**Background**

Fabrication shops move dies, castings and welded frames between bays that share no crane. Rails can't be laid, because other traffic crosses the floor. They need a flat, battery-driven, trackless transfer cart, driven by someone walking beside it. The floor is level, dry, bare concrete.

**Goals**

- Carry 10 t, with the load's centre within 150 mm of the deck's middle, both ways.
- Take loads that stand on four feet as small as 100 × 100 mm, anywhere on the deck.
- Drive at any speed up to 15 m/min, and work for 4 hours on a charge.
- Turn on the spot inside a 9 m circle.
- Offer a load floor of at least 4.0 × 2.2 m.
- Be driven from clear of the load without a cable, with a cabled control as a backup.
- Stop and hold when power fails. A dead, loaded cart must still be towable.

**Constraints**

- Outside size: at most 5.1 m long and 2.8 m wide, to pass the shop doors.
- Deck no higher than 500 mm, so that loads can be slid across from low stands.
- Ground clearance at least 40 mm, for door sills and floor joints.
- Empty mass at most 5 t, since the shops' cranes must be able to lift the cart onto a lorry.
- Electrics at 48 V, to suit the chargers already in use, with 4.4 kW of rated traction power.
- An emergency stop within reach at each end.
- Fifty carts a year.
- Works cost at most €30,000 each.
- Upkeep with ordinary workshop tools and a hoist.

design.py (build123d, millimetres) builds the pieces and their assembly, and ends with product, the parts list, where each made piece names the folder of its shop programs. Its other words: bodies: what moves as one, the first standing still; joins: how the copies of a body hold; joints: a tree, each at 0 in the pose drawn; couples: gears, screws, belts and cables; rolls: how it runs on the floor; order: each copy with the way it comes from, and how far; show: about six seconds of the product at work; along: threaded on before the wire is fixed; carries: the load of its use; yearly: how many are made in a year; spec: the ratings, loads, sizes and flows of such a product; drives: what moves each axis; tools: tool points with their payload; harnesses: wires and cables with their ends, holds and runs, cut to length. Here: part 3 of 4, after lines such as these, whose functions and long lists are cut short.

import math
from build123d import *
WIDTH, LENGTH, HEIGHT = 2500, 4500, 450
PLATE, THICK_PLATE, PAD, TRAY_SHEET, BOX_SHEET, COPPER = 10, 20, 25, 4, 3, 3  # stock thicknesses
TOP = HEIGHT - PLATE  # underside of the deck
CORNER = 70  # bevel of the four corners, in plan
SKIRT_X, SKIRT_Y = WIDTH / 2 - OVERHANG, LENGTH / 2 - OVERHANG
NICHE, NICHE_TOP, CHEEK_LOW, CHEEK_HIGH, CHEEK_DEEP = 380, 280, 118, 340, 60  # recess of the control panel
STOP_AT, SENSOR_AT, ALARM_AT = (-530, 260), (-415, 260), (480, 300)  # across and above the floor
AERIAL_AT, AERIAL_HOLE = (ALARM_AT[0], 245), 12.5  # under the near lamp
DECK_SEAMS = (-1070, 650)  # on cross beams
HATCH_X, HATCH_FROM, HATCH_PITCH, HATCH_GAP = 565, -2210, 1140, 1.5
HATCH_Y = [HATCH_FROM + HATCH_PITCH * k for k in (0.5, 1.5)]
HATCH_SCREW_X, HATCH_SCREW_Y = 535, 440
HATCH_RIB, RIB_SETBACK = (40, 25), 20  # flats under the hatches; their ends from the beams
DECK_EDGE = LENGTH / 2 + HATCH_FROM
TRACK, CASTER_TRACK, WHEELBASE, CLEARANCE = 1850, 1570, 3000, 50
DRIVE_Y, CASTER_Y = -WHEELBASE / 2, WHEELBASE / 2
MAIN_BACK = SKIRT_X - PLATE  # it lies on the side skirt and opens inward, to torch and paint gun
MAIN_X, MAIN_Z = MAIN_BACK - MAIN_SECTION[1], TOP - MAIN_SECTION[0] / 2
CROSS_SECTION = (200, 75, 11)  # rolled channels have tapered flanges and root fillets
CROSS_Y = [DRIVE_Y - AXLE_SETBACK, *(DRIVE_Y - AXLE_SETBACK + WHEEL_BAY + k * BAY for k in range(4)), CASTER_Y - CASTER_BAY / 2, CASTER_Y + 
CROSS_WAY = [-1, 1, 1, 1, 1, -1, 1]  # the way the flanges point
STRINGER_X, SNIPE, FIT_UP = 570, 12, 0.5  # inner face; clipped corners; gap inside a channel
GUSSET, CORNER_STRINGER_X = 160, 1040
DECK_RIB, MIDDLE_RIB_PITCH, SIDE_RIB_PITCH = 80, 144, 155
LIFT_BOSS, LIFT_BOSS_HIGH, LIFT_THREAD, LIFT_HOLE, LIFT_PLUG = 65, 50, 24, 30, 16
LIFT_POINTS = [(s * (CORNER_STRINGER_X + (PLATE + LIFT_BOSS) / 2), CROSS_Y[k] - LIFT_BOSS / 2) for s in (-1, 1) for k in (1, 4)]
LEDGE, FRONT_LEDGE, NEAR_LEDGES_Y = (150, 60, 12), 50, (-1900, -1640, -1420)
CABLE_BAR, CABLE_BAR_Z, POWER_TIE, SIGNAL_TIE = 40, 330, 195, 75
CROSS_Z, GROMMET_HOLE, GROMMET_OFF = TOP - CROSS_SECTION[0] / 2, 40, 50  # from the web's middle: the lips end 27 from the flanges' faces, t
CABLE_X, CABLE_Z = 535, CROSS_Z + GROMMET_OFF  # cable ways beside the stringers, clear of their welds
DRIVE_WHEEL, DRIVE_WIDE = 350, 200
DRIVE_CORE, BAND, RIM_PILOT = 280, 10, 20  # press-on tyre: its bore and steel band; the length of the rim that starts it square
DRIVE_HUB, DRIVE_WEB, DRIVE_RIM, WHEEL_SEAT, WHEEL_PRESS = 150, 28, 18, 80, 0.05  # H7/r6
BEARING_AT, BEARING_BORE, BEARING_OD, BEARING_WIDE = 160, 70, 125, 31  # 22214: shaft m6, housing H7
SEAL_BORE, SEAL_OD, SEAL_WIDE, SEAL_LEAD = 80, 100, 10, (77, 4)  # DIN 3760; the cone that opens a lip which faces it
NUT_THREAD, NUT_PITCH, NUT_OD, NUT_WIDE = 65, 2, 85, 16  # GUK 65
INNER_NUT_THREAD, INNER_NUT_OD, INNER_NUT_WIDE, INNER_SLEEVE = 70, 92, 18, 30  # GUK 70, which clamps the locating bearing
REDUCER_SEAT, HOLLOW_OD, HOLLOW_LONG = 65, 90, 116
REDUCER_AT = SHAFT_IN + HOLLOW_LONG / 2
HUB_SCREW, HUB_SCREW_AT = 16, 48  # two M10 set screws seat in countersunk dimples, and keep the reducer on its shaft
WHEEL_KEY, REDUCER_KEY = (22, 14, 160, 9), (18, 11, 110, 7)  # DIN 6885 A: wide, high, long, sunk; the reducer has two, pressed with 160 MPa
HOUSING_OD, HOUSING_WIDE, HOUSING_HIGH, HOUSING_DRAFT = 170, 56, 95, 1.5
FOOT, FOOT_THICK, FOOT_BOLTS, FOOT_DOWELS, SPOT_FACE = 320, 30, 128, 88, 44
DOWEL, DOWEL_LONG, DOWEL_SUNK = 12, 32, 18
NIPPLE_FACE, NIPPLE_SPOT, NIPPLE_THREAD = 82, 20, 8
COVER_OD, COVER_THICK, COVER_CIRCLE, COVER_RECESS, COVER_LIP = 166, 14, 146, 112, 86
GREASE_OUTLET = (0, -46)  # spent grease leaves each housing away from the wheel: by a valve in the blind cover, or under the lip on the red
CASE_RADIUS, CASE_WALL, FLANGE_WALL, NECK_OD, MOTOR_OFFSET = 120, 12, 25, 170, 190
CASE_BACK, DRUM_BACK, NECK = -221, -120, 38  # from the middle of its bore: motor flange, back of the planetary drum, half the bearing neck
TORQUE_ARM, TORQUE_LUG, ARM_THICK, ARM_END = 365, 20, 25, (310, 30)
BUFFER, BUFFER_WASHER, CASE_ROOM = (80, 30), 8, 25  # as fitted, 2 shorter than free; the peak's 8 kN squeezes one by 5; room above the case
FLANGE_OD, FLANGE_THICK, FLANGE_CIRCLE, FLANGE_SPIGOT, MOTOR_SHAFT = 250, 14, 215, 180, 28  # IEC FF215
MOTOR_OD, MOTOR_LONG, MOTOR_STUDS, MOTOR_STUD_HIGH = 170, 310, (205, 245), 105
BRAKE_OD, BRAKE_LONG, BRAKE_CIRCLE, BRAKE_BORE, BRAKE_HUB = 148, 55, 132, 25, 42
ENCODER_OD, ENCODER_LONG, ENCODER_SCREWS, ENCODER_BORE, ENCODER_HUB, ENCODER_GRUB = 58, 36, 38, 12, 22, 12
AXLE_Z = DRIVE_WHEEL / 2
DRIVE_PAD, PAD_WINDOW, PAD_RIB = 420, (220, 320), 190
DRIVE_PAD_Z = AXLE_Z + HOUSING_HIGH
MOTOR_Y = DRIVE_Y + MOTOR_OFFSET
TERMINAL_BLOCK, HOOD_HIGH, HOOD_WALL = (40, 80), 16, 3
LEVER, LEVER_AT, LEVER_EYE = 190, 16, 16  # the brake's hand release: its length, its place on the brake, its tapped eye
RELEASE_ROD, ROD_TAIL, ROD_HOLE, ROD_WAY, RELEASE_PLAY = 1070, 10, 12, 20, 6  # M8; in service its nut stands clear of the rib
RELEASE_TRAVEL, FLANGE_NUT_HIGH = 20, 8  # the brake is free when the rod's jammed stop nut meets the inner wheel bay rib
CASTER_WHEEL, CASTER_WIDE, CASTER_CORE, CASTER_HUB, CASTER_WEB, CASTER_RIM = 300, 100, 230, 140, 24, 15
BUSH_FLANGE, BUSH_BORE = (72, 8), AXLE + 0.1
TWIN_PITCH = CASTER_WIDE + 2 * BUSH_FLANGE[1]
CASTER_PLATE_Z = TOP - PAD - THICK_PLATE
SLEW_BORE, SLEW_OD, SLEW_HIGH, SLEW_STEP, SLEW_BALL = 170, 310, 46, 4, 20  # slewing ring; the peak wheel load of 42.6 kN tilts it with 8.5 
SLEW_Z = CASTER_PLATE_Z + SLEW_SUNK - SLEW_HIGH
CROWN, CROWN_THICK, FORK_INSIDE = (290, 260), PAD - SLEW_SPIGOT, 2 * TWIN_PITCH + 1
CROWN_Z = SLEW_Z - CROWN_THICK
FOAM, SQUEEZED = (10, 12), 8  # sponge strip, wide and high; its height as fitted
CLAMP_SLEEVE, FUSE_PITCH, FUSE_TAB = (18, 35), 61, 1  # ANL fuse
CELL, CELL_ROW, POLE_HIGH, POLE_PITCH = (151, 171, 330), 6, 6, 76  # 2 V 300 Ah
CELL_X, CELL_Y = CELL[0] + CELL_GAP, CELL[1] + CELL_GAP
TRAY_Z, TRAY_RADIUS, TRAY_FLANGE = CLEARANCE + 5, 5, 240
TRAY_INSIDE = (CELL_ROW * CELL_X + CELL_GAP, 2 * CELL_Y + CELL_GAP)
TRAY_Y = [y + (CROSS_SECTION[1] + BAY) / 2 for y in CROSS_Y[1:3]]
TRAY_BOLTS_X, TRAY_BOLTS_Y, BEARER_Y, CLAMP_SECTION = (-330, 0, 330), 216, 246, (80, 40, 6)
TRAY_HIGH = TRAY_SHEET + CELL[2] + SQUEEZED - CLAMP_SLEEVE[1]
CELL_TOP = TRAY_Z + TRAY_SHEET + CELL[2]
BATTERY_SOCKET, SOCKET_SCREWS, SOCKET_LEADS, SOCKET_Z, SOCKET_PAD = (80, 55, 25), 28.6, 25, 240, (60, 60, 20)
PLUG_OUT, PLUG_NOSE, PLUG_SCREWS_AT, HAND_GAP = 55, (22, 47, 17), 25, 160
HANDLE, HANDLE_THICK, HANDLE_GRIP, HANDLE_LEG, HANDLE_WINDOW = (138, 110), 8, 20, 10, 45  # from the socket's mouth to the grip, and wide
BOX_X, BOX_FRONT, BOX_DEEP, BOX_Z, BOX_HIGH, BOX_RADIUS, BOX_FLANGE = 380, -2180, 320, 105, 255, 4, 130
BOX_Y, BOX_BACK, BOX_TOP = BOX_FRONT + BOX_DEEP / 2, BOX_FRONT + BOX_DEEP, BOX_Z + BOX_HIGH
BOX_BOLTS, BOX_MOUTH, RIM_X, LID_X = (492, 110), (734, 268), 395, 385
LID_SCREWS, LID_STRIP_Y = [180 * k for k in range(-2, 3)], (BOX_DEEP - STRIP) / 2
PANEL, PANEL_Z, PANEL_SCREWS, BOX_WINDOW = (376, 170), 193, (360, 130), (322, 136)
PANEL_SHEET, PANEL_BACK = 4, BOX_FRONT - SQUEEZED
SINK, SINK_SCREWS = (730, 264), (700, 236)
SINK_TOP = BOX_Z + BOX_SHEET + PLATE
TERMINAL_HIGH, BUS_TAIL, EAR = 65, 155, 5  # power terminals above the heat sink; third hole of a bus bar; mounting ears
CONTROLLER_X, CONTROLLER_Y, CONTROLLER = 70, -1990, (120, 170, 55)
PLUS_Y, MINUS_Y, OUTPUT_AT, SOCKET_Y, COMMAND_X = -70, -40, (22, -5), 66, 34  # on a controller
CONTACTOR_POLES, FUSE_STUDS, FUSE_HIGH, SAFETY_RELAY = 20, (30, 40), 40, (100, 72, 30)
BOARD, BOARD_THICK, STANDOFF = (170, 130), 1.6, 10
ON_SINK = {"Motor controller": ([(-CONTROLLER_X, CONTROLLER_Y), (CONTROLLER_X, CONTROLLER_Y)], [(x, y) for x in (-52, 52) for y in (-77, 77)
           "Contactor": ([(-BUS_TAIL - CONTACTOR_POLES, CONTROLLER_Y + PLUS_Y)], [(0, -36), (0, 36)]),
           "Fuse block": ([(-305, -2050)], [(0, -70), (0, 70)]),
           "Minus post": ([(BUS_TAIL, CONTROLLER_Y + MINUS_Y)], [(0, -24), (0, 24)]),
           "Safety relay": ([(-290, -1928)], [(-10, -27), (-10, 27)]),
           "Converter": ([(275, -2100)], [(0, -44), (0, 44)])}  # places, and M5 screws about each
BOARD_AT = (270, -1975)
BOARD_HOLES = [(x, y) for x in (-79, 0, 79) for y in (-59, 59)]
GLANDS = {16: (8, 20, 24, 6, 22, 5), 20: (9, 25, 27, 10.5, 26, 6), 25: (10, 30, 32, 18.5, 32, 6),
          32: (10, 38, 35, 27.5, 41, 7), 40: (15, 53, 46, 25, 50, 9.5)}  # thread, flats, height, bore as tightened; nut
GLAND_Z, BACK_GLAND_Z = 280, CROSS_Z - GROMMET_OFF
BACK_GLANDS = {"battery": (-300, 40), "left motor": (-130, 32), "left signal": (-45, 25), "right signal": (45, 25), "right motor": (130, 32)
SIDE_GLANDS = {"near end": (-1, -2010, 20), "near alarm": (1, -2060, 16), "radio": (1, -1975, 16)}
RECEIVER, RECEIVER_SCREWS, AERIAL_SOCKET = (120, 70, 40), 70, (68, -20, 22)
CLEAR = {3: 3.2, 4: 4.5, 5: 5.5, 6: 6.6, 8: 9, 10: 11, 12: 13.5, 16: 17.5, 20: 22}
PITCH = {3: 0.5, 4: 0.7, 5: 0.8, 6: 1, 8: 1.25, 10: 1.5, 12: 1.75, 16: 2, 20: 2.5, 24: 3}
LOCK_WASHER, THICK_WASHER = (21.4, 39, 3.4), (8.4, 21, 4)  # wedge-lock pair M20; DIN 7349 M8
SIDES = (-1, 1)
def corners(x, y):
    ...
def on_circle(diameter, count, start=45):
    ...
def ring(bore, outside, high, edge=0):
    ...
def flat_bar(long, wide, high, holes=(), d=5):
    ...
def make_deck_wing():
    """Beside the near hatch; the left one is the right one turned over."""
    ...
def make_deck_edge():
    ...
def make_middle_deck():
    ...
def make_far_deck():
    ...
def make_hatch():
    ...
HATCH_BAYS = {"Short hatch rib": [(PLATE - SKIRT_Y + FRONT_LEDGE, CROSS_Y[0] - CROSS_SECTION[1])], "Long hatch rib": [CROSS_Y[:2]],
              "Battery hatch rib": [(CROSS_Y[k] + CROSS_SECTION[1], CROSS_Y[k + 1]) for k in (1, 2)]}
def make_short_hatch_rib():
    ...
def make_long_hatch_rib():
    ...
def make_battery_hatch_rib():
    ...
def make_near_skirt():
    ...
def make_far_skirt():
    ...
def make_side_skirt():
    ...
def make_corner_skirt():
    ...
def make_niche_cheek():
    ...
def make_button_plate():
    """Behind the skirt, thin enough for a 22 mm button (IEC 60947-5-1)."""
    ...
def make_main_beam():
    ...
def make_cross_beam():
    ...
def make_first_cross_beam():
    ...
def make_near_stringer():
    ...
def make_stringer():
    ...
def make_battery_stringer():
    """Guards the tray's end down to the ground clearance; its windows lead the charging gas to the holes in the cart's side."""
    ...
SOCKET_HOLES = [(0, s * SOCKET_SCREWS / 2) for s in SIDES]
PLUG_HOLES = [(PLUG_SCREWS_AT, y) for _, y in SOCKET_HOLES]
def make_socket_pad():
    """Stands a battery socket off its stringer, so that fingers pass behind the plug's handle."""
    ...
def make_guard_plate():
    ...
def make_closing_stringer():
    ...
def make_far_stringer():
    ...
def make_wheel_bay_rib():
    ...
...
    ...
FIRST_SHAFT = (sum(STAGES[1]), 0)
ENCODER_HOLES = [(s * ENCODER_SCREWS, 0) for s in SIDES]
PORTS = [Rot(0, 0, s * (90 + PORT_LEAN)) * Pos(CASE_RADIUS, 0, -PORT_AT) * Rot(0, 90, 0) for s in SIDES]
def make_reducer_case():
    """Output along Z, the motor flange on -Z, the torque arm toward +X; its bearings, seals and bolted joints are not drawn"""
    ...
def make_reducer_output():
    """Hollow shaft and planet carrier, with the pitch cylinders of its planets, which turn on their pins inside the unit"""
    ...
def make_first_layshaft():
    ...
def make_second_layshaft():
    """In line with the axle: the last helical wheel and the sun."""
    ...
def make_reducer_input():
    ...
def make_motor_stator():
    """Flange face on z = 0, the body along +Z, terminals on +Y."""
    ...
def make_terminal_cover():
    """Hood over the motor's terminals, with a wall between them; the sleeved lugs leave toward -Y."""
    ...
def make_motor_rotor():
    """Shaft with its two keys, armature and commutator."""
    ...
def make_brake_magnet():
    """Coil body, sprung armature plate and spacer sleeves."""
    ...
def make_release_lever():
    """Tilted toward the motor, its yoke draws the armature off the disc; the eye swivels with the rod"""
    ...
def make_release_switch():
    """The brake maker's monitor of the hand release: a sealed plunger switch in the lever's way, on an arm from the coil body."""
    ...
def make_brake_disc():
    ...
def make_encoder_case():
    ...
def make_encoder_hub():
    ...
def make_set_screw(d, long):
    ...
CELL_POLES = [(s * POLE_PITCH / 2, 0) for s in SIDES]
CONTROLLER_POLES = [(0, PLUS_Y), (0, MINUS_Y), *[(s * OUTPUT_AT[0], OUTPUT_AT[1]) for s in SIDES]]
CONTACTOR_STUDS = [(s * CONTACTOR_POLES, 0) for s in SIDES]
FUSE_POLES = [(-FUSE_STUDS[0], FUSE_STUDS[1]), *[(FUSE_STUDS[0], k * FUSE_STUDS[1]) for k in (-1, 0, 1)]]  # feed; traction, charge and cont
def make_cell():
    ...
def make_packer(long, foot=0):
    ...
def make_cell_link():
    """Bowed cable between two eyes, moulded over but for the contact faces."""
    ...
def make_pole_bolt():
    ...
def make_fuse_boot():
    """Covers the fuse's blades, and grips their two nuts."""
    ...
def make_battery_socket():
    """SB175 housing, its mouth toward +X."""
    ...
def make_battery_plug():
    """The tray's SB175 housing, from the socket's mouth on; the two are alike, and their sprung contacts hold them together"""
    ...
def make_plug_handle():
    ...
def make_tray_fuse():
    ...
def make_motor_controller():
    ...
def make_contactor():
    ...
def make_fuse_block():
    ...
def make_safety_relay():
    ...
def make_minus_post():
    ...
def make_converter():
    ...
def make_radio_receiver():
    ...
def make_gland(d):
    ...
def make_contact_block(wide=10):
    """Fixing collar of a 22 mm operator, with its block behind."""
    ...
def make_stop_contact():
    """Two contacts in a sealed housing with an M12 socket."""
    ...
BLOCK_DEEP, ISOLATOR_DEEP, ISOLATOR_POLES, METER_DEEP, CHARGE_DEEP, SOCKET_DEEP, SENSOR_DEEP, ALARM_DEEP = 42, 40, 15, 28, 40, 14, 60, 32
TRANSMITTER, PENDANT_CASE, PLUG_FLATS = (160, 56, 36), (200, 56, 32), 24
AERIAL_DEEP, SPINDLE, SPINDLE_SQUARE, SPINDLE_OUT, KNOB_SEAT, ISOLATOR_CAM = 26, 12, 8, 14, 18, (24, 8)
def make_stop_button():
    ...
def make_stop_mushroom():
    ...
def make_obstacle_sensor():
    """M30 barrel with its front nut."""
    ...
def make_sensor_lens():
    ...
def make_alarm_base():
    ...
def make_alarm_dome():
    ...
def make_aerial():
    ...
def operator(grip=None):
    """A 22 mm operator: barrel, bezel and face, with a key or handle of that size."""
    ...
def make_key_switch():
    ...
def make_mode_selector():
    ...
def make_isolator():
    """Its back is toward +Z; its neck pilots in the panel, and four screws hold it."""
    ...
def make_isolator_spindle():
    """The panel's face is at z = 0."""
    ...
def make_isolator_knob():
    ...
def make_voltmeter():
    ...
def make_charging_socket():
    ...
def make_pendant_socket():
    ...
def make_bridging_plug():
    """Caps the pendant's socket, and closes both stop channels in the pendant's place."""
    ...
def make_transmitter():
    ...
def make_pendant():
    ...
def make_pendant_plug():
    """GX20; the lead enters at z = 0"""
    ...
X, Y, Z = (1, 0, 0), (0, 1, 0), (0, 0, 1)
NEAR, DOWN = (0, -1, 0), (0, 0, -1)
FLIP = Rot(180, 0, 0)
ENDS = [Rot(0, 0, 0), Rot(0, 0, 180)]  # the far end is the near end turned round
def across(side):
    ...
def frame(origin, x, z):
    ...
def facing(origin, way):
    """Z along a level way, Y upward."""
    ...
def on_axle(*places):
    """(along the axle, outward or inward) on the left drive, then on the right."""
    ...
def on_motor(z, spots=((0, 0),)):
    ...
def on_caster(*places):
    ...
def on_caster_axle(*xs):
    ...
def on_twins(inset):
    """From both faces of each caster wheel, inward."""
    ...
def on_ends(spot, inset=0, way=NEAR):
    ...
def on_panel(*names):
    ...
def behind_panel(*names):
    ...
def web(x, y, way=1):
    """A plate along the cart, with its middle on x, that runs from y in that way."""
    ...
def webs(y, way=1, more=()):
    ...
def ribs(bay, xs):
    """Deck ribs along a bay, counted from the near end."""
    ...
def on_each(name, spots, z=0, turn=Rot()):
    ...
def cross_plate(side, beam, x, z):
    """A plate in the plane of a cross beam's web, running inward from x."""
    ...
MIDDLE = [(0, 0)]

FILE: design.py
INNER_FACE, OUTER_FACE = BEARING_AT - HOUSING_WIDE / 2, BEARING_AT + HOUSING_WIDE / 2
INNER_NUT_AT = -BEARING_AT - BEARING_WIDE / 2 - INNER_SLEEVE
GUSSET_BEAMS, GUARD_BEAMS = (0, 1, 5, 6), (0, 3)
TWINS = [s * TWIN_PITCH / 2 for s in SIDES]
LEDGE_Y = [y + s * HATCH_SCREW_Y for y in HATCH_Y for s in SIDES]
PLAIN_LEDGE_Y = [*NEAR_LEDGES_Y, *[y - s * (HAND_GAP + LEDGE[0]) / 2 for y, s in zip(TRAY_Y, SIDES)]]
SIDE_RIBS_X = [s * (CORNER_STRINGER_X - k * SIDE_RIB_PITCH) for k in range(3) for s in SIDES]
MIDDLE_RIBS_X = [s * k * MIDDLE_RIB_PITCH for k in (1, 2, 3) for s in SIDES]
GROMMETS = [(0, x, BACK_GLAND_Z) for x, _ in BACK_GLANDS.values()] + [(k, -CABLE_X, CABLE_Z) for k in (1, 2)] + [(k, CABLE_X, CABLE_Z) for k in range(1, 7)]
BOX_GLANDS = {**{name: (d, facing((x, BOX_BACK, BACK_GLAND_Z), Y)) for name, (x, d) in BACK_GLANDS.items()},
              **{name: (d, facing((s * BOX_X, y, GLAND_Z), across(s))) for name, (s, y, d) in SIDE_GLANDS.items()}}
FAR_LUGS, FAR_LUG_Z = (300, 0, -300), 310
BOX_LUGS = [*[(0, x, 320) for x in (270, 135, 0, -135, -270)], *[(1, x, 170) for x in (135, 0, -135)], (0, -220, 150), (1, 80, 215), (1, 150, 245)]  # front (0) or back (1) wall
CELL_PLACES = [((k - (CELL_ROW - 1) / 2) * CELL_X, s * CELL_Y / 2) for s in SIDES for k in range(CELL_ROW)]
END_POLE = ((CELL_ROW - 1) * CELL_X + POLE_PITCH) / 2
POLE_Z = CELL_TOP + POLE_HIGH
TRANSMITTER_AT, PENDANT_AT, COIL_AT = (-160, -2080, HEIGHT), (450, -2155, HEIGHT), (480, -1985, HEIGHT)

AT = {
    "Deck wing": [Pos(0, -LENGTH / 2, HEIGHT) * Rot(0, 180, 0), Pos(0, -LENGTH / 2, TOP)], "Deck edge": [Pos(0, HATCH_FROM - DECK_EDGE / 2, TOP + PLATE / 2)],
    "Middle deck": [Pos(0, DECK_SEAMS[0], TOP)], "Far deck": [Pos(0, DECK_SEAMS[1], TOP)],
    "Hatch": [Pos(0, y, TOP) for y in HATCH_Y],
    "Near skirt": on_ends((0, TOP))[:1], "Far skirt": on_ends((0, TOP))[1:],
    "Side skirt": [facing((s * SKIRT_X, 0, TOP), across(s)) for s in SIDES],
    "Corner skirt": [facing((a * (SKIRT_X - CORNER / 2), b * (SKIRT_Y - CORNER / 2), TOP), (a, b, 0)) for a, b in corners(1, 1)],
    **{name: [Pos(x, sum(bay) / 2, TOP - HATCH_RIB[1] / 2) * Rot(0, 0, 90) for bay in bays for x, _ in CELL_PLACES[:CELL_ROW]] for name, bays in HATCH_BAYS.items()},
    "Niche cheek": [facing((x, -SKIRT_Y, CHEEK_LOW), X) for x in (-NICHE / 2 - THICK_PLATE, NICHE / 2)],
    "Button plate": on_ends(STOP_AT, PLATE, Y),
    "Main beam": [facing((s * MAIN_BACK, 0, MAIN_Z), across(-s)) for s in SIDES],
    "First cross beam": [facing((0, CROSS_Y[0], CROSS_Z), NEAR)],
    "Cross beam": [facing((0, y, CROSS_Z), (0, way, 0)) for y, way in zip(CROSS_Y[1:], CROSS_WAY[1:])],
    "Near stringer": webs(CROSS_Y[0], -1, (-CORNER_STRINGER_X, CORNER_STRINGER_X)), "Stringer": webs(CROSS_Y[3], more=[0]),
    "Battery stringer": webs(CROSS_Y[1]) + webs(CROSS_Y[2]), "Reducer rib": webs(CROSS_Y[0]),
    "Guard plate": [facing((0, CROSS_Y[k] + CROSS_WAY[k] * SNIPE, CLEARANCE), (0, CROSS_WAY[k], 0)) for k in GUARD_BEAMS],
    "Closing stringer": webs(CROSS_Y[4], more=[0]), "Far stringer": webs(CROSS_Y[6], more=(-CORNER_STRINGER_X, CORNER_STRINGER_X)),
    "Wheel bay rib": [web(s * TRACK / 2 + k * PAD_RIB, CROSS_Y[0]) for s, k in corners(1, 1)], "Caster bay rib": webs(CROSS_Y[5], more=[0]),
    "Near deck rib": ribs(0, SIDE_RIBS_X[2:]), "Deck rib": ribs(4, SIDE_RIBS_X + MIDDLE_RIBS_X) + ribs(3, SIDE_RIBS_X) + ribs(2, SIDE_RIBS_X),
    "Closing deck rib": ribs(5, SIDE_RIBS_X + MIDDLE_RIBS_X), "Caster deck rib": ribs(6, MIDDLE_RIBS_X), "Far deck rib": ribs(7, [*SIDE_RIBS_X[2:], *MIDDLE_RIBS_X, 0]),
    "Wheel deck rib": [facing((s * TRACK / 2 - PAD_RIB + PLATE / 2, CROSS_Y[0] + k * SIDE_RIB_PITCH + PLATE / 2, TOP), NEAR) for s in SIDES for k in (1, 2, 3)],
    "Lifting boss": [Pos(x, y, TOP - LIFT_BOSS_HIGH / 2) for x, y in LIFT_POINTS], "Blanking screw": [Pos(x, y, TOP) for x, y in LIFT_POINTS],
    "Side rib": [cross_plate(s, k, MAIN_BACK, TOP) for s in SIDES for k in range(len(CROSS_Y))],
    "Gusset": [cross_plate(s, k, MAIN_X, TOP - CROSS_SECTION[0]) for s in SIDES for k in GUSSET_BEAMS],
    "Drive pad": [Pos(s * TRACK / 2, DRIVE_Y, DRIVE_PAD_Z) for s in SIDES],
    "Caster pad": [place * end for place, end in zip(on_caster(Pos(0, 0, TOP - PAD)), ENDS[::-1])],
    **{name: [Pos(s * (STRINGER_X - LEDGE[1] / 2), y, TOP - LEDGE[2] / 2) * Rot(0, 0, -90 * s) for y in places for s in SIDES]
       for name, places in (("Hatch ledge", LEDGE_Y), ("Plain ledge", PLAIN_LEDGE_Y))},
    "Near ledge": [Pos(0, PLATE - SKIRT_Y + FRONT_LEDGE / 2, TOP - LEDGE[2] / 2)], "Cable bar": [Pos(0, DRIVE_Y, CABLE_BAR_Z)],
    "Tray bearer": [frame((0, y + s * BEARER_Y, TRAY_Z + TRAY_HIGH - TRAY_SHEET), across(s), DOWN) for y in TRAY_Y for s in SIDES],
    "Box bracket": [frame((s * STRINGER_X, BOX_Y, BOX_TOP), (0, s, 0), Z) for s in SIDES],
    "Torque bracket": [frame((s * (TRACK / 2 + REDUCER_AT), DRIVE_Y + TORQUE_ARM - TORQUE_HOLES[0][0], TOP - CROSS_SECTION[0] - PAD / 2), Y, Z) for s in SIDES],
    "Tie lug": [Pos(x, SKIRT_Y - PLATE, FAR_LUG_Z + TRAY_SHEET / 2) * FLIP for x in FAR_LUGS],
    "Towing eye": [Pos(0, SKIRT_Y, TOP - (DECK_RIB + THICK_PLATE) / 2)],
    "Box tie lug": [Pos(x, BOX_Y, z - TRAY_SHEET / 2) * ENDS[wall] * Pos(0, BOX_SHEET - BOX_DEEP / 2) for wall, x, z in BOX_LUGS],
    "Grommet": [facing((x, CROSS_Y[k], z), (0, CROSS_WAY[k], 0)) for k, x, z in GROMMETS],

    **dict.fromkeys(("Drive shaft", "Drive core", "Drive band", "Drive tread"), on_axle((0, 1))),
    "Seal sleeve": on_axle((DRIVE_WIDE / 2, 1)), "Inner sleeve": on_axle((INNER_NUT_AT, 1)),
    **dict.fromkeys(("Bearing housing", "Roller bearing outer", "Roller bearing inner"), on_axle((-BEARING_AT, 1), (BEARING_AT, 1))),
    "Seal cover": on_axle((-OUTER_FACE, -1), (-INNER_FACE, 1), (INNER_FACE, -1)), "Blind cover": on_axle((OUTER_FACE, 1)),
    "Shaft nut": on_axle((BEARING_AT + BEARING_WIDE / 2, 1)), "Inner shaft nut": on_axle((INNER_NUT_AT, -1)),
    "Reducer case": [frame((s * (TRACK / 2 + REDUCER_AT), DRIVE_Y, AXLE_Z), Y, across(s)) for s in SIDES],
    "Reducer output": on_axle((REDUCER_AT, 1)), "Reducer input": [Pos(0, MOTOR_OFFSET) * place for place in on_axle((REDUCER_AT, 1))],
    "Motor stator": on_motor(0), "Motor rotor": on_motor(0), "Motor bolt": on_motor(FLANGE_THICK, on_circle(FLANGE_CIRCLE, 4)),
    "Brake magnet": on_motor(MOTOR_LONG), "Brake disc": on_motor(MOTOR_LONG), "Brake screw": on_motor(MOTOR_LONG + BRAKE_LONG, on_circle(BRAKE_CIRCLE, 3, 90)),
    "Encoder case": on_motor(MOTOR_LONG + BRAKE_LONG), "Encoder hub": on_motor(MOTOR_LONG + BRAKE_LONG),
    "Encoder screw": on_motor(MOTOR_LONG + BRAKE_LONG + 2, ENCODER_HOLES),
    "Release lever": on_motor(MOTOR_LONG), "Release switch": on_motor(MOTOR_LONG),
    "Release nut": [facing((s * (TRACK / 2 + PAD_RIB + PLATE / 2 + RELEASE_PLAY), MOTOR_Y, AXLE_Z + LEVER), across(s)) for s in SIDES],
    "Rod stop nut": [facing((s * (TRACK / 2 - PAD_RIB - PLATE / 2 - RELEASE_TRAVEL), MOTOR_Y, AXLE_Z + LEVER), across(-s)) for s in SIDES],
    "Terminal cover": [Pos(place.position) for place in on_motor(sum(MOTOR_STUDS) / 2, [(0, MOTOR_STUD_HIGH)])],
    "Torque buffer": [Pos(s * (TRACK / 2 + REDUCER_AT), DRIVE_Y + TORQUE_ARM, AXLE_Z + z) for s in SIDES for z in (-TORQUE_LUG / 2 - BUFFER[1], TORQUE_LUG / 2)],

    "Caster plate": on_caster(Pos(0, 0, CASTER_PLATE_Z)), "Fork crown": on_caster(Pos(0, 0, CROWN_Z)), "Slewing ring inner": on_caster(Pos(0, 0, SLEW_Z)),
    "Slewing ring outer": [place * Rot(0, 0, 60 * s - 90) for s, place in zip(SIDES, on_caster(Pos(0, 0, SLEW_Z)))],  # its nipple looks at a hole in the cart's side
    "Fork leg": on_caster_axle(-FORK_OUT, FORK_INSIDE / 2), "Caster axle": on_caster_axle(0), "Keeper plate": on_caster_axle(FORK_OUT),
    **dict.fromkeys(("Caster core", "Caster band", "Caster tread"), on_caster_axle(*TWINS)),
    **dict.fromkeys(("Wheel bearing outer", "Wheel bearing inner"), on_twins(0)), "Wheel bush": on_twins(-BUSH_FLANGE[1]),

    "Battery tray": [Pos(0, y, TRAY_Z) for y in TRAY_Y],
    "Tray end": [facing((s * TRAY_INSIDE[0] / 2, y, TRAY_Z + TRAY_SHEET), across(s)) for y in TRAY_Y for s in SIDES],
    "Cell": [Pos(x, y + row, TRAY_Z + TRAY_SHEET) * ENDS[row > 0] for y in TRAY_Y for x, row in CELL_PLACES],
    "Cell clamp": [frame((0, y + s * TRAY_FLANGE, CELL_TOP + SQUEEZED + CLAMP_SECTION[2]), across(s), DOWN) for y in TRAY_Y for s in SIDES],
    "Row packer": [Pos(0, y, TRAY_Z + TRAY_SHEET) for y in TRAY_Y], "Wall packer": [Pos(0, y + s * CELL_Y, TRAY_Z + TRAY_SHEET) * ENDS[s > 0] for y in TRAY_Y for s in SIDES],
    "Cell packer": [Pos((k - CELL_ROW / 2) * CELL_X, y + s * CELL_Y / 2, TRAY_Z + TRAY_SHEET) * Rot(0, 0, 90) for y in TRAY_Y for s in SIDES for k in range(CELL_ROW + 1)],
    "Socket pad": [frame((SOCKET_PAD[2] / 2 - STRINGER_X, y, SOCKET_Z), Z, X) for y in TRAY_Y],
    "Battery socket": [frame((SOCKET_PAD[2] - STRINGER_X, y, SOCKET_Z), Z, X) for y in TRAY_Y],
    "Battery plug": [frame((SOCKET_PAD[2] - STRINGER_X, y, SOCKET_Z + BATTERY_SOCKET[0] / 2), Z, X) for y in TRAY_Y],
    "Cell link": [Pos(x + CELL_X / 2, y + row, POLE_Z) for y in TRAY_Y for x, row in CELL_PLACES if x + CELL_X / 2 < END_POLE],
    "Fuse bar": [Pos(END_POLE, y, POLE_Z) * Rot(0, 0, 90 * s) for y in TRAY_Y for s in SIDES], "Tray fuse": [Pos(END_POLE, y, POLE_Z + COPPER) * Rot(0, 0, 90) for y in TRAY_Y],

    "Box body": [Pos(0, BOX_Y, BOX_Z)], "Box rim": [Pos(0, BOX_Y, BOX_TOP)], "Heat sink": [Pos(0, BOX_Y, BOX_Z + BOX_SHEET)],
    "Box lid": [Pos(0, BOX_Y, BOX_TOP + BOX_SHEET + SQUEEZED)],
    "Left box end": [Pos(-BOX_X, BOX_Y, BOX_TOP) * ENDS[1]], "Right box end": [Pos(BOX_X, BOX_Y, BOX_TOP)],

    "Control panel": [facing((0, PANEL_BACK, PANEL_Z), NEAR)], "Control board": [Pos(*BOARD_AT, SINK_TOP + STANDOFF)],
    **{name: [Pos(x, y, SINK_TOP) for x, y in places] for name, (places, _) in ON_SINK.items()},
    "Bus bar": [Pos(0, CONTROLLER_Y + y, SINK_TOP + TERMINAL_HIGH) * end for y, end in zip((PLUS_Y, MINUS_Y), ENDS)],
    **{f"Gland M{d}": [place for thread, place in BOX_GLANDS.values() if thread == d] for d in GLANDS},
    "Radio receiver": [facing((STRINGER_X, SIDE_GLANDS["radio"][1], GLAND_Z), across(-1))],
    "Isolator": behind_panel("isolator"), "Isolator knob": on_panel("isolator"), "Key switch": on_panel("key"), "Reset button": on_panel("reset"),
    "Mode selector": on_panel("selector"), "Ready lamp": on_panel("lamp"), "Voltmeter": on_panel("meter"), "Charging socket": on_panel("charge"),
    "Pendant socket": on_panel("pendant"), "Pendant socket nut": behind_panel("pendant"),
    "Isolator spindle": on_panel("isolator"), "Bridging plug": on_panel("pendant"), "Aerial": on_ends(AERIAL_AT)[:1], "Aerial nut": on_ends(AERIAL_AT, PLATE, Y)[:1],
    "Make contact": behind_panel("key", "reset"), "Changeover contact": behind_panel("selector"), "Lamp block": behind_panel("lamp"),
    "Stop button": on_ends(STOP_AT, PLATE), "Stop mushroom": on_ends(STOP_AT, PLATE), "Stop contact": on_ends(STOP_AT, PLATE + TRAY_SHEET, Y),
    "Obstacle sensor": on_ends(SENSOR_AT), "Sensor lens": on_ends(SENSOR_AT), "Alarm base": on_ends(ALARM_AT), "Alarm dome": on_ends(ALARM_AT),
    "M30 nut": on_ends(SENSOR_AT, PLATE, Y) + on_ends(ALARM_AT, PLATE, Y),
    "Transmitter": [Pos(TRANSMITTER_AT)], "Pendant": [Pos(PENDANT_AT)], "Pendant plug": [Pos(0, 0, PLUG_FLATS / 2) * facing(COIL_AT, NEAR)],
}
AT |= {
    "Hatch screw": on_each("Hatch", corners(HATCH_SCREW_X, HATCH_SCREW_Y), PLATE),
    "Wheel key": on_each("Drive shaft", [(WHEEL_SEAT / 2 - WHEEL_KEY[3], 0)]),
    "Reducer key": [place * end * Pos(REDUCER_SEAT / 2 - REDUCER_KEY[3], 0) for place in AT["Reducer output"] for end in ENDS],
    "Hub screw": [place * screw for place in AT["Reducer output"] for screw in HUB_SCREWS],
    # the lips beside the wheel face the bearing; the one toward the reducer faces outward, and lifts for spent grease
    "Lip seal": [cover * (Pos(0, 0, COVER_THICK - SEAL_WIDE) if k % 3 else Pos(0, 0, COVER_THICK) * FLIP) for k, cover in enumerate(AT["Seal cover"])],
    "Relief valve": on_each("Blind cover", [GREASE_OUTLET], COVER_THICK),
    "Cover bolt": on_each("Seal cover", on_circle(COVER_CIRCLE, 4), COVER_THICK) + on_each("Blind cover", on_circle(COVER_CIRCLE, 4), COVER_THICK),
    "Dowel": on_each("Bearing housing", [(s * FOOT_DOWELS, HOUSING_HIGH - DOWEL_SUNK) for s in SIDES], 0, Rot(-90, 0, 0)),
    # a grease lance slides in under the skirt: to the outer housings from the side, to the inner ones from the near end
    "Angled nipple": [frame(place.position - (0, 0, NIPPLE_FACE), way, DOWN) for place, way in zip(AT["Bearing housing"], (NEAR, across(-1), NEAR, X))],
    "Grease nipple": on_each("Slewing ring outer", [(SLEW_OD / 2, 0)], SLEW_HIGH / 2, Rot(0, 90, 0)),
    "Outer ring screw": on_each("Caster plate", OUTER_RING_HOLES, THICK_PLATE), "Inner ring screw": on_each("Fork crown", INNER_RING_HOLES, 0, FLIP),
    "Release rod": on_each("Release lever", [(0, LEVER)], LEVER_AT + LEVER_EYE / 2 + ROD_TAIL), "Rod locknut": on_each("Release lever", [(0, LEVER)], LEVER_AT + LEVER_EYE / 2),
    "Rod jam nut": on_each("Rod stop nut", MIDDLE, FLANGE_NUT_HIGH),
    "Terminal cover screw": on_each("Terminal cover", MIDDLE, HOOD_HIGH), "Fuse boot": AT["Tray fuse"],
    "Battery socket screw": on_each("Battery socket", SOCKET_HOLES, BATTERY_SOCKET[2]), "Plug handle": on_each("Battery plug", MIDDLE, BATTERY_SOCKET[2]),
    "Handle screw": on_each("Battery plug", PLUG_HOLES, BATTERY_SOCKET[2] + HANDLE_THICK), "Handle nut": on_each("Battery plug", PLUG_HOLES, 0, FLIP),
    "Isolator screw": on_each("Isolator knob", ISOLATOR_HOLES), "Knob screw": on_each("Isolator knob", MIDDLE, KNOB_SEAT),
    "Foot washer": on_each("Drive pad", corners(BEARING_AT, FOOT_BOLTS), -FOOT_THICK, FLIP), "Foot bolt": on_each("Drive pad", corners(BEARING_AT, FOOT_BOLTS), -FOOT_THICK - LOCK_WASHER[2], FLIP),
    "Set screw": on_each("Encoder hub", [(ENCODER_BORE / 2 + 4, 0)], ENCODER_GRUB, Rot(0, 90, 0)),
    "First layshaft": on_each("Reducer case", [FIRST_SHAFT]), "Second layshaft": on_each("Reducer case", MIDDLE),
    "Breather": [case * port for case, port in zip(AT["Reducer case"], PORTS)],
    "Drain plug": [case * port for case, port in zip(AT["Reducer case"], PORTS[::-1])],
    "Torque bolt": on_each("Torque buffer", MIDDLE, -BUFFER_WASHER, FLIP)[::2], "Torque nut": on_each("Torque bracket", TORQUE_HOLES, PAD / 2),
    "Torque washer": on_each("Torque buffer", MIDDLE, -BUFFER_WASHER)[::2],
    "Motor terminal bolt": [place * Rot(-90, 0, 0) for pair in zip(*[on_motor(z, [(0, MOTOR_STUD_HIGH + COPPER)]) for z in MOTOR_STUDS]) for place in pair],
    "Caster washer": on_each("Caster plate", CASTER_HOLES, 0, FLIP), "Caster bolt": on_each("Caster plate", CASTER_HOLES, -LOCK_WASHER[2], FLIP),
    "Keeper bolt": on_each("Keeper plate", KEEPER_HOLES, PLATE),
    "Pole bolt": on_each("Cell", CELL_POLES, CELL[2] + POLE_HIGH + COPPER), "Tray bolt": on_each("Cell clamp", CLAMP_HOLES, 0, FLIP),
    "Fuse bolt": on_each("Fuse bar", [(FUSE_PITCH / 2, 0)], 0, FLIP), "Fuse nut": on_each("Fuse bar", [(FUSE_PITCH / 2, 0)], COPPER + FUSE_TAB),
    "Clamp sleeve": on_each("Cell clamp", CLAMP_HOLES, CLAMP_SECTION[2]), "Clamp pad": on_each("Cell clamp", [(0, CLAMP_SECTION[0] - FOAM[0] / 2)], CLAMP_SECTION[2] + SQUEEZED / 2),
    "Box washer": on_each("Box rim", corners(*BOX_BOLTS), -BOX_SHEET, FLIP), "Box bolt": on_each("Box rim", corners(*BOX_BOLTS), -BOX_SHEET - THICK_WASHER[2], FLIP),
    "Lid strip": on_each("Box lid", [(0, s * LID_STRIP_Y) for s in SIDES], -SQUEEZED / 2), "Lid screw": on_each("Box lid", LID_HOLES, BOX_SHEET),
    "Panel strip": on_each("Control panel", [(s * PANEL_SCREWS[0] / 2, 0) for s in SIDES], -SQUEEZED / 2, Rot(0, 0, 90)),
    "Lid gasket": on_each("Box lid", MIDDLE, -SQUEEZED / 2), "Panel gasket": on_each("Control panel", MIDDLE, -SQUEEZED / 2),
    "Sink screw": on_each("Box body", corners(SINK_SCREWS[0] / 2, SINK_SCREWS[1] / 2), 0, FLIP), "Unit screw": [Pos(x, y, SINK_TOP + EAR) for x, y in UNIT_SCREWS],
    "Receiver screw": on_each("Radio receiver", [(s * RECEIVER_SCREWS, 0) for s in SIDES], EAR),
    "Standoff": on_each("Control board", BOARD_HOLES, -STANDOFF), "Board screw": on_each("Control board", BOARD_HOLES, BOARD_THICK),
    "Panel screw": on_each("Control panel", corners(PANEL_SCREWS[0] / 2, PANEL_SCREWS[1] / 2), PANEL_SHEET),
    "Socket screw": on_each("Control panel", about([(0, -PANEL_Z)], PANEL_TAPS), PANEL_SHEET + 4),
    "Terminal bolt": on_each("Motor controller", CONTROLLER_POLES, TERMINAL_HIGH + COPPER) + on_each("Contactor", CONTACTOR_STUDS, TERMINAL_HIGH + COPPER)
    + on_each("Minus post", MIDDLE, TERMINAL_HIGH + COPPER) + on_each("Fuse block", FUSE_POLES, FUSE_HIGH + COPPER),
    "Isolator bolt": on_each("Isolator", [(s * ISOLATOR_POLES, 10) for s in SIDES], ISOLATOR_DEEP + POLE_HIGH + COPPER),
    **{f"Gland nut M{d}": on_each(f"Gland M{d}", MIDDLE, -BOX_SHEET, FLIP) for d in GLANDS},
}


def placed(name, piece):
    return [place * piece for place in AT[name]]


if __name__ == "__main__":
    assembly = Compound(children=[
        *placed("Deck wing", make_deck_wing()),  # Deck wing
        *placed("Deck edge", make_deck_edge()),  # Deck edge
        *placed("Middle deck", make_middle_deck()),  # Middle deck
        *placed("Far deck", make_far_deck()),  # Far deck
        *placed("Hatch", make_hatch()),  # Hatch
        *placed("Short hatch rib", make_short_hatch_rib()),  # Short hatch rib
        *placed("Long hatch rib", make_long_hatch_rib()),  # Long hatch rib
        *placed("Battery hatch rib", make_battery_hatch_rib()),  # Battery hatch rib
        *placed("Near skirt", make_near_skirt()),  # Near skirt
        *placed("Far skirt", make_far_skirt()),  # Far skirt
        *placed("Side skirt", make_side_skirt()),  # Side skirt
        *placed("Corner skirt", make_corner_skirt()),  # Corner skirt
        *placed("Niche cheek", make_niche_cheek()),  # Niche cheek
        *placed("Button plate", make_button_plate()),  # Button plate
        *placed("Main beam", make_main_beam()),  # Main beam
        *placed("First cross beam", make_first_cross_beam()),  # First cross beam
        *placed("Cross beam", make_cross_beam()),  # Cross beam
        *placed("Near stringer", make_near_stringer()),  # Near stringer
        *placed("Stringer", make_stringer()),  # Stringer
        *placed("Battery stringer", make_battery_stringer()),  # Battery stringer
        *placed("Guard plate", make_guard_plate()),  # Guard plate
        *placed("Reducer rib", make_reducer_rib()),  # Reducer rib
        *placed("Closing stringer", make_closing_stringer()),  # Closing stringer
        *placed("Far stringer", make_far_stringer()),  # Far stringer
        *placed("Wheel bay rib", make_wheel_bay_rib()),  # Wheel bay rib
        *placed("Caster bay rib", make_caster_bay_rib()),  # Caster bay rib
        *placed("Near deck rib", make_near_deck_rib()),  # Near deck rib
        *placed("Wheel deck rib", make_wheel_deck_rib()),  # Wheel deck rib
        *placed("Deck rib", make_deck_rib()),  # Deck rib
        *placed("Closing deck rib", make_closing_deck_rib()),  # Closing deck rib
        *placed("Caster deck rib", make_caster_deck_rib()),  # Caster deck rib
        *placed("Far deck rib", make_far_deck_rib()),  # Far deck rib
        *placed("Lifting boss", make_lifting_boss()),  # Lifting boss
        *placed("Blanking screw", make_blanking_screw()),  # Blanking screw
        *placed("Side rib", make_side_rib()),  # Side rib
        *placed("Gusset", make_gusset()),  # Gusset
        *placed("Drive pad", make_drive_pad()),  # Drive pad
        *placed("Caster pad", make_caster_pad()),  # Caster pad
        *placed("Hatch ledge", make_hatch_ledge()),  # Hatch ledge
        *placed("Plain ledge", make_plain_ledge()),  # Plain ledge
        *placed("Near ledge", make_near_ledge()),  # Near ledge
        *placed("Cable bar", make_cable_bar()),  # Cable bar
        *placed("Tray bearer", make_tray_bearer()),  # Tray bearer
        *placed("Socket pad", make_socket_pad()),  # Socket pad
        *placed("Box bracket", make_box_bracket()),  # Box bracket
        *placed("Torque bracket", make_torque_bracket()),  # Torque bracket
        *placed("Tie lug", make_tie_lug()),  # Tie lug
        *placed("Towing eye", make_towing_eye()),  # Towing eye
        *placed("Box tie lug", make_tie_lug()),  # Box tie lug
        *placed("Grommet", make_grommet()),  # Grommet
        *placed("Drive shaft", make_drive_shaft()),  # Drive shaft
        *placed("Drive core", make_drive_core()),  # Drive core
        *placed("Drive band", make_tyre_band(DRIVE_CORE, DRIVE_WIDE)),  # Drive band
        *placed("Drive tread", make_drive_tread()),  # Drive tread
        *placed("Seal sleeve", make_seal_sleeve()),  # Seal sleeve
        *placed("Inner sleeve", make_inner_sleeve()),  # Inner sleeve
        *placed("Bearing housing", make_bearing_housing()),  # Bearing housing
        *placed("Roller bearing outer", make_roller_bearing_outer()),  # Roller bearing outer
        *placed("Roller bearing inner", make_roller_bearing_inner()),  # Roller bearing inner
        *placed("Seal cover", make_seal_cover()),  # Seal cover
        *placed("Blind cover", make_blind_cover()),  # Blind cover
        *placed("Shaft nut", make_shaft_nut(NUT_THREAD, NUT_OD, NUT_WIDE)),  # Shaft nut
        *placed("Inner shaft nut", make_shaft_nut(INNER_NUT_THREAD, INNER_NUT_OD, INNER_NUT_WIDE)),  # Inner shaft nut
        *placed("Reducer case", make_reducer_case()),  # Reducer case
        *placed("Reducer output", make_reducer_output()),  # Reducer output
        *placed("Reducer input", make_reducer_input()),  # Reducer input
        *placed("Motor stator", make_motor_stator()),  # Motor stator
        *placed("Motor rotor", make_motor_rotor()),  # Motor rotor
        *placed("Motor bolt", make_hex_bolt(12, 30)),  # Motor bolt
        *placed("Brake magnet", make_brake_magnet()),  # Brake magnet
        *placed("Brake disc", make_brake_disc()),  # Brake disc
        *placed("Release lever", make_release_lever()),  # Release lever
        *placed("Release switch", make_release_switch()),  # Release switch
        *placed("Release rod", revolved((0, -RELEASE_ROD), (8, -RELEASE_ROD), (8, 0), (0, 0))),  # Release rod
        *placed("Rod locknut", make_hex_nut(8, 13, 6.8)),  # Rod locknut
        *placed("Release nut", make_flange_nut(3)),  # Release nut
        *placed("Rod stop nut", make_flange_nut()),  # Rod stop nut
        *placed("Rod jam nut", make_hex_nut(8, 13, 6.8)),  # Rod jam nut
        *placed("Brake screw", make_cap_screw(6, 65)),  # Brake screw
        *placed("Encoder case", make_encoder_case()),  # Encoder case
        *placed("Encoder hub", make_encoder_hub()),  # Encoder hub
        *placed("Encoder screw", make_cap_screw(4, 8)),  # Encoder screw
        *placed("Torque buffer", ring(17, *BUFFER, 2)),  # Torque buffer
        *placed("Caster plate", make_caster_plate()),  # Caster plate
        *placed("Slewing ring outer", make_slewing_ring_outer()),  # Slewing ring outer
        *placed("Slewing ring inner", make_slewing_ring_inner()),  # Slewing ring inner
        *placed("Outer ring screw", make_cap_screw(12, 40)),  # Outer ring screw
        *placed("Inner ring screw", make_cap_screw(12, 40)),  # Inner ring screw
        *placed("Fork crown", make_fork_crown()),  # Fork crown
        *placed("Fork leg", make_fork_leg()),  # Fork leg
        *placed("Caster axle", make_caster_axle()),  # Caster axle
        *placed("Keeper plate", make_keeper_plate()),  # Keeper plate
        *placed("Caster core", make_caster_core()),  # Caster core
        *placed("Caster band", make_tyre_band(CASTER_CORE, CASTER_WIDE)),  # Caster band
        *placed("Wheel bush", make_wheel_bush()),  # Wheel bush
        *placed("Caster tread", make_caster_tread()),  # Caster tread
        *placed("Wheel bearing outer", make_wheel_bearing_outer()),  # Wheel bearing outer
        *placed("Wheel bearing inner", make_wheel_bearing_inner()),  # Wheel bearing inner
        *placed("Battery tray", make_battery_tray()),  # Battery tray
        *placed("Tray end", make_tray_end()),  # Tray end
        *placed("Cell", make_cell()),  # Cell
        *placed("Row packer", make_packer(TRAY_INSIDE[0])),  # Row packer
        *placed("Wall packer", make_packer(TRAY_INSIDE[0], TRAY_RADIUS)),  # Wall packer
        *placed("Cell packer", make_packer(CELL[1])),  # Cell packer
        *placed("Cell clamp", make_cell_clamp()),  # Cell clamp
        *placed("Cell link", make_cell_link()),  # Cell link
        *placed("Fuse bar", make_fuse_bar()),  # Fuse bar
        *placed("Tray fuse", make_tray_fuse()),  # Tray fuse
        *placed("Fuse boot", make_fuse_boot()),  # Fuse boot
        *placed("Battery socket", make_battery_socket()),  # Battery socket
        *placed("Battery socket screw", make_cap_screw(6, 35)),  # Battery socket screw
        *placed("Battery plug", make_battery_plug()),  # Battery plug
        *placed("Plug handle", make_plug_handle()),  # Plug handle
        *placed("Handle screw", make_cap_screw(6, 45)),  # Handle screw
        *placed("Handle nut", make_hex_nut(6, 10, 5.2, 1.8)),  # Handle nut
        *placed("Box body", make_box_body()),  # Box body
        *placed("Box rim", make_box_rim()),  # Box rim
        *placed("Heat sink", make_heat_sink()),  # Heat sink
        *placed("Box lid", make_box_lid()),  # Box lid
        *placed("Left box end", make_left_box_end()),  # Left box end
        *placed("Right box end", make_right_box_end()),  # Right box end
        *placed("Control panel", make_control_panel()),  # Control panel
        *placed("Control board", make_control_board()),  # Control board
        *placed("Motor controller", make_motor_controller()),  # Motor controller
        *placed("Contactor", make_contactor()),  # Contactor
        *placed("Safety relay", make_safety_relay()),  # Safety relay
        *placed("Fuse block", make_fuse_block()),  # Fuse block
        *placed("Minus post", make_minus_post()),  # Minus post
        *placed("Converter", make_converter()),  # Converter
        *placed("Bus bar", make_bus_bar()),  # Bus bar
        *placed("Gland M16", make_gland(16)),  # Gland M16
        *placed("Gland M20", make_gland(20)),  # Gland M20
        *placed("Gland M25", make_gland(25)),  # Gland M25
        *placed("Gland M32", make_gland(32)),  # Gland M32
        *placed("Gland M40", make_gland(40)),  # Gland M40
        *placed("Radio receiver", make_radio_receiver()),  # Radio receiver
        *placed("Aerial", make_aerial()),  # Aerial
        *placed("Aerial nut", make_hex_nut(12, 17, 4)),  # Aerial nut
        *placed("Isolator", make_isolator()),  # Isolator
        *placed("Isolator spindle", make_isolator_spindle()),  # Isolator spindle
        *placed("Isolator screw", make_button_screw(4, 12)),  # Isolator screw
        *placed("Knob screw", make_button_screw(4, 12)),  # Knob screw
        *placed("Isolator knob", make_isolator_knob()),  # Isolator knob
        *placed("Key switch", make_key_switch()),  # Key switch
        *placed("Reset button", operator()),  # Reset button
        *placed("Mode selector", make_mode_selector()),  # Mode selector
        *placed("Ready lamp", operator()),  # Ready lamp
        *placed("Voltmeter", make_voltmeter()),  # Voltmeter
        *placed("Charging socket", make_charging_socket()),  # Charging socket
        *placed("Pendant socket", make_pendant_socket()),  # Pendant socket
        *placed("Bridging plug", make_bridging_plug()),  # Bridging plug
        *placed("Pendant socket nut", make_hex_nut(20, 23, 3)),  # Pendant socket nut
        *placed("Make contact", make_contact_block()),  # Make contact
        *placed("Changeover contact", make_contact_block(30)),  # Changeover contact
        *placed("Lamp block", make_contact_block()),  # Lamp block
        *placed("Stop button", make_stop_button()),  # Stop button
        *placed("Stop mushroom", make_stop_mushroom()),  # Stop mushroom
        *placed("Stop contact", make_stop_contact()),  # Stop contact
        *placed("Obstacle sensor", make_obstacle_sensor()),  # Obstacle sensor
        *placed("Sensor lens", make_sensor_lens()),  # Sensor lens
        *placed("Alarm base", make_alarm_base()),  # Alarm base
        *placed("Alarm dome", make_alarm_dome()),  # Alarm dome
        *placed("M30 nut", make_hex_nut(30, 36, 5)),  # M30 nut
        *placed("Transmitter", make_transmitter()),  # Transmitter
        *placed("Pendant", make_pendant()),  # Pendant
        *placed("Pendant plug", make_pendant_plug()),  # Pendant plug
        *placed("Hatch screw", make_hatch_screw()),  # Hatch screw
        *placed("Wheel key", make_key(*WHEEL_KEY)),  # Wheel key
        *placed("Reducer key", make_key(*REDUCER_KEY)),  # Reducer key
        *placed("Lip seal", make_lip_seal()),  # Lip seal
        *placed("Cover bolt", make_hex_bolt(8, 25)),  # Cover bolt
        *placed("Dowel", make_dowel()),  # Dowel
        *placed("Grease nipple", make_grease_nipple()),  # Grease nipple
        *placed("Angled nipple", make_angled_nipple()),  # Angled nipple
        *placed("Relief valve", make_relief_valve()),  # Relief valve
        *placed("Foot washer", ring(*LOCK_WASHER)),  # Foot washer
        *placed("Foot bolt", make_hex_bolt(20, 55)),  # Foot bolt
        *placed("Set screw", make_set_screw(4, 4)),  # Set screw
        *placed("Hub screw", make_set_screw(10, HUB_SCREW)),  # Hub screw
        *placed("First layshaft", make_first_layshaft()),  # First layshaft
        *placed("Second layshaft", make_second_layshaft()),  # Second layshaft
        *placed("Breather", make_breather()),  # Breather
        *placed("Drain plug", make_drain_plug()),  # Drain plug
        *placed("Torque bolt", make_hex_bolt(16, 140)),  # Torque bolt
        *placed("Torque nut", make_hex_nut(16, 24, 14.8, 4.8)),  # Torque nut
        *placed("Torque washer", ring(17, BUFFER[0], BUFFER_WASHER)),  # Torque washer
        *placed("Motor terminal bolt", make_hex_bolt(8, 16)),  # Motor terminal bolt
        *placed("Terminal cover", make_terminal_cover()),  # Terminal cover
        *placed("Terminal cover screw", make_cap_screw(5, 25)),  # Terminal cover screw
        *placed("Caster washer", ring(*LOCK_WASHER)),  # Caster washer
        *placed("Caster bolt", make_hex_bolt(20, 45)),  # Caster bolt
        *placed("Keeper bolt", make_hex_bolt(10, 25)),  # Keeper bolt
        *placed("Pole bolt", make_pole_bolt()),  # Pole bolt
        *placed("Tray bolt", make_hex_bolt(8, 55)),  # Tray bolt
        *placed("Fuse bolt", make_hex_bolt(8, 16)),  # Fuse bolt
        *placed("Fuse nut", make_hex_nut(8, 13, 6.8, 2.4)),  # Fuse nut
        *placed("Clamp sleeve", ring(CLEAR[8], *CLAMP_SLEEVE)),  # Clamp sleeve
        *placed("Clamp pad", flat_bar(TRAY_INSIDE[0], *FOAM)),  # Clamp pad
        *placed("Box washer", ring(*THICK_WASHER)),  # Box washer
        *placed("Box bolt", make_hex_bolt(8, 16)),  # Box bolt
        *placed("Lid strip", make_lid_strip()),  # Lid strip
        *placed("Lid screw", make_button_screw(5, 10)),  # Lid screw
        *placed("Panel strip", make_panel_strip()),  # Panel strip
        *placed("Lid gasket", gasket(BOX_MOUTH)),  # Lid gasket
        *placed("Panel gasket", gasket(BOX_WINDOW)),  # Panel gasket
        *placed("Sink screw", make_cap_screw(5, 12)),  # Sink screw
        *placed("Unit screw", make_cap_screw(5, 14)),  # Unit screw
        *placed("Receiver screw", make_cap_screw(5, 14)),  # Receiver screw
        *placed("Standoff", make_standoff()),  # Standoff
        *placed("Board screw", make_cap_screw(3, 6)),  # Board screw
        *placed("Panel screw", make_button_screw(5, 10)),  # Panel screw
        *placed("Socket screw", make_button_screw(4, 8)),  # Socket screw
        *placed("Terminal bolt", make_hex_bolt(8, 16)),  # Terminal bolt
        *placed("Isolator bolt", make_hex_bolt(8, 16)),  # Isolator bolt
        *placed("Gland nut M16", make_hex_nut(16, *GLANDS[16][4:])),  # Gland nut M16
        *placed("Gland nut M20", make_hex_nut(20, *GLANDS[20][4:])),  # Gland nut M20
        *placed("Gland nut M25", make_hex_nut(25, *GLANDS[25][4:])),  # Gland nut M25
        *placed("Gland nut M32", make_hex_nut(32, *GLANDS[32][4:])),  # Gland nut M32
        *placed("Gland nut M40", make_hex_nut(40, *GLANDS[40][4:])),  # Gland nut M40
    ])


# ======== The product

def every(*names):
    return [f"{name}-{k + 1}" for name in names for k in range(len(AT[name]))]


def half(i, *names):
    """The copies of the left (0) or right (1) unit, or of the near (0) or far (1) one."""
    return [copy for name in names for copy in every(name)[i * len(AT[name]) // 2:(i + 1) * len(AT[name]) // 2]]


def place_of(copy):
    name, number = copy.rsplit("-", 1)
    return AT[name][int(number) - 1]


def bay_of(copy):
    """The bay in which a web or ledge lies, counted from the near end."""
    return sum(y < (place_of(copy) * Pos(PLATE, 0)).position.Y for y in CROSS_Y)


def made(material, finish, *names):
    return {name: {"folder": name.lower().replace(" ", "_"), "material": material, "finish": finish} for name in names}


def male(d, long, pitch=None, start=0):
    return [{"male": True, "d": d, "pitch": pitch or PITCH[d], "from": [0, 0, start], "to": [0, 0, -long]}]


def female(d, start, end, pitch=None, spots=MIDDLE):
    return [{"male": False, "d": d, "pitch": pitch or PITCH[d], "from": [x, y, start], "to": [x, y, end]} for x, y in spots]


def female_in_y(d, start, end, spots, pitch=None):
    return [{"male": False, "d": d, "pitch": pitch or PITCH[d], "from": [x, start, z], "to": [x, end, z]} for x, z in spots]


def poles(spots, top):
    return female(8, top, top - 16, spots=spots)


def unit(name, material, finish, grams, threads=None):
    return {"bought": name, "material": material, "finish": finish, "grams": grams, **({"threads": threads} if threads else {})}


S235, S355, IRON, RACE = "mild steel S235", "structural steel S355", "ductile iron", "bearing steel 100Cr6"
YELLOW, GREY, DARK, BLUE, BLACK = "#e39a0b paint", "#8e8e92 paint", "#232328 paint", "#35607f paint", "black plastic"
REDUCER = ("shaft-mounted helical-planetary gearbox (reducer), 110:1, 3000 N m, drum 240, case-hardened gears, "
           "hollow shaft 65 with two keyways, torque arm, input IEC FF215, oil-filled")
MOTOR = "permanent-magnet DC traction motor 48 V 2200 W, 1500 rpm, 54 A, 120 A for 30 s, flange FF215, second shaft end"
BRAKE = "spring-applied brake 23 N m (reduced spring set), 24 V, bore 25, 148 x 55, hand release with positive-opening NC monitor, tapped for an encoder, M12 plug"
ENCODER = "hollow-shaft incremental encoder 58 mm, bore 12, 64 pulses, 5 V, M12 plug"
STOP = "emergency stop button 22 mm, 60 mm head, twist release, IP67"
SENSOR = "diffuse photoelectric sensor M30, 24 V, PNP, on while nothing is seen, 2 m, IP66, M12 plug"
ALARM = "dome warning lamp 50 mm with sounder, LED, 24 V 2 W, M30 base, M12 plug"
ISOLATOR = "rotary battery isolator switch 48 V 200 A, two detents, auxiliary contact, four-screw mounting"
DRIVE_TYRE = "press-on tyre 350/200-280, cast polyurethane 93 Shore A on a steel band, 5500 kg at 4 km/h"
CASTER_TYRE = "press-on tyre 300/100-230, crowned, cast polyurethane 93 Shore A on a steel band, 2400 kg at 4 km/h"
SLEWING_RING = "sealed four-point ball bearing (slewing ring) 170 x 310 x 46, both rings tapped M12, tilting moment 22 kN m"
AERIAL = "stud-mounted stub aerial 868 MHz, M12x1, IP67, SMA"
PACKER = "twin-wall PP sheet 6 mm, cut to size, flutes upright"
SPONGE = "self-adhesive EPDM foam strip 10 x 12"
PENDANT = "pendant receptacle, round, M20x1 body, 12 contacts, 5 A"
DECK_RIBS = ("Near deck rib", "Deck rib", "Closing deck rib", "Caster deck rib", "Far deck rib")

PIECES = {
    **made(S235, GREY, "Deck wing", "Deck edge", "Middle deck", "Far deck"), **made(S355, GREY, "Hatch", *HATCH_BAYS),

    **made(S235, YELLOW, "Near skirt", "Far skirt", "Side skirt", "Corner skirt", "Niche cheek", "Button plate", "Main beam", "First cross beam", "Cross beam",
           "Near stringer", "Stringer", "Closing stringer", "Far stringer", "Wheel bay rib", "Side rib", "Gusset", "Drive pad", "Caster pad", "Hatch ledge", "Near ledge",
           "Tray bearer", "Box bracket", "Torque bracket", "Cable bar", "Tie lug", "Towing eye", "Battery stringer", "Reducer rib", "Caster bay rib", "Guard plate",
           *DECK_RIBS, "Wheel deck rib", "Lifting boss", "Plain ledge", "Socket pad"),
    **made(S235, DARK, "Battery tray", "Tray end", "Cell clamp", "Box body", "Left box end", "Right box end", "Box rim", "Lid strip", "Panel strip", "Box lid", "Control panel"),
    "Box tie lug": {"folder": "tie_lug", "material": S235, "finish": DARK},
    **made("cast iron", DARK, "Drive core", "Caster core"), **made(IRON, DARK, "Bearing housing"),
    **made(S355, DARK, "Caster plate", "Fork crown", "Fork leg", "Seal cover", "Blind cover"), **made(S235, "zinc steel", "Keeper plate"),
    **made("alloy steel 42CrMo4", "oiled steel", "Drive shaft", "Caster axle"),
    **made("steel C45", "blackened steel", "Seal sleeve", "Inner sleeve", "Wheel bush"),
    **made("copper", "black paint", "Fuse bar"), **made("copper", "tin", "Bus bar"),
    **made("aluminium 5052-H32", "aluminium", "Heat sink"), **made("FR4", "green", "Control board"),

    "Drive tread": unit(DRIVE_TYRE, "polyurethane", "#b8551f plastic", 6300), "Drive band": unit(DRIVE_TYRE, "steel", DARK, 14300),
    "Caster tread": unit(CASTER_TYRE, "polyurethane", "#b8551f plastic", 2550), "Caster band": unit(CASTER_TYRE, "steel", DARK, 5900),
    "Reducer case": unit(REDUCER, IRON, BLUE, 53000, female(12, CASE_BACK, CASE_BACK + 20, spots=about([(MOTOR_OFFSET, 0)], on_circle(FLANGE_CIRCLE, 4)))
                         + [{"male": False, "d": 12, "pitch": 1.5, "from": tuple(port.position), "to": tuple((port * Pos(0, 0, -CASE_WALL)).position)} for port in PORTS]),
    "Reducer output": unit(REDUCER, "steel", "steel", 12300, [{"male": False, "d": 10, "pitch": PITCH[10], "from": tuple(screw.position),
                                                               "to": tuple((screw * Pos(0, 0, (REDUCER_SEAT - HOLLOW_OD) / 2)).position)} for screw in HUB_SCREWS]),
    "Second layshaft": unit(REDUCER, "steel", "steel", 9300), "First layshaft": unit(REDUCER, "steel", "steel", 2000), "Reducer input": unit(REDUCER, "steel", "steel", 420),
    "Breather": unit("gear case breather M12x1.5", "brass", "brass", 35, male(12, 10, 1.5)),
    "Drain plug": unit("magnetic drain plug M12x1.5", "steel", "zinc steel", 20, male(12, 10, 1.5)),
    "Motor stator": unit(MOTOR, "steel", "black paint", 27000, female(6, MOTOR_LONG, MOTOR_LONG - 16, spots=on_circle(BRAKE_CIRCLE, 3, 90))
                         + female_in_y(8, MOTOR_STUD_HIGH, MOTOR_STUD_HIGH - 16, [(0, z) for z in MOTOR_STUDS])
                         + female_in_y(5, MOTOR_STUD_HIGH, MOTOR_STUD_HIGH - 12, [(0, sum(MOTOR_STUDS) / 2)])),
    "Terminal cover": unit("insulating hood for two M8 studs, 40 apart", "PA6-GF30 V0", BLACK, 45),
    "Motor rotor": unit(MOTOR, "steel", "steel", 14000),
    "Brake magnet": unit(BRAKE, "steel", "zinc steel", 3800, female(4, BRAKE_LONG, BRAKE_LONG - 10, spots=ENCODER_HOLES)),
    "Brake disc": unit(BRAKE, "steel hub, aluminium disc with linings", "blackened steel", 415),
    "Release lever": unit(BRAKE, "steel", "zinc steel", 240, female(8, LEVER_AT - LEVER_EYE / 2, LEVER_AT + LEVER_EYE / 2, spots=[(0, LEVER)])),
    "Release switch": unit(BRAKE, "zinc", "zinc steel", 120),
    "Release nut": unit("nylon-insert flange lock nut DIN6926 M8", "steel", "zinc steel", 9, female(8, 0, 11)),
    "Rod stop nut": unit("flange nut DIN6923 M8, smooth, class 8", "steel", "zinc steel", 8, female(8, 0, FLANGE_NUT_HIGH)),
    "Encoder case": unit(ENCODER, "aluminium", "aluminium", 210), "Encoder hub": unit(ENCODER, "stainless steel", "steel", 55,
                        [{"male": False, "d": 4, "pitch": PITCH[4], "from": [ENCODER_HUB / 2, 0, ENCODER_GRUB], "to": [ENCODER_BORE / 2, 0, ENCODER_GRUB]}]),
    "Torque buffer": unit("torque arm rubber buffer 80 x 17 x 32, 70 Shore A", "rubber", "black rubber", 175),
    "Roller bearing outer": unit("spherical roller bearing 22214 E W33, 70 x 125 x 31", RACE, "ground steel", 620),
    "Roller bearing inner": unit("spherical roller bearing 22214 E W33, 70 x 125 x 31", RACE, "ground steel", 930),
    "Wheel bearing outer": unit("sealed ball bearing 6212-2RS C4, 60 x 110 x 22", RACE, "ground steel", 360),
    "Wheel bearing inner": unit("sealed ball bearing 6212-2RS C4, 60 x 110 x 22", RACE, "ground steel", 450),
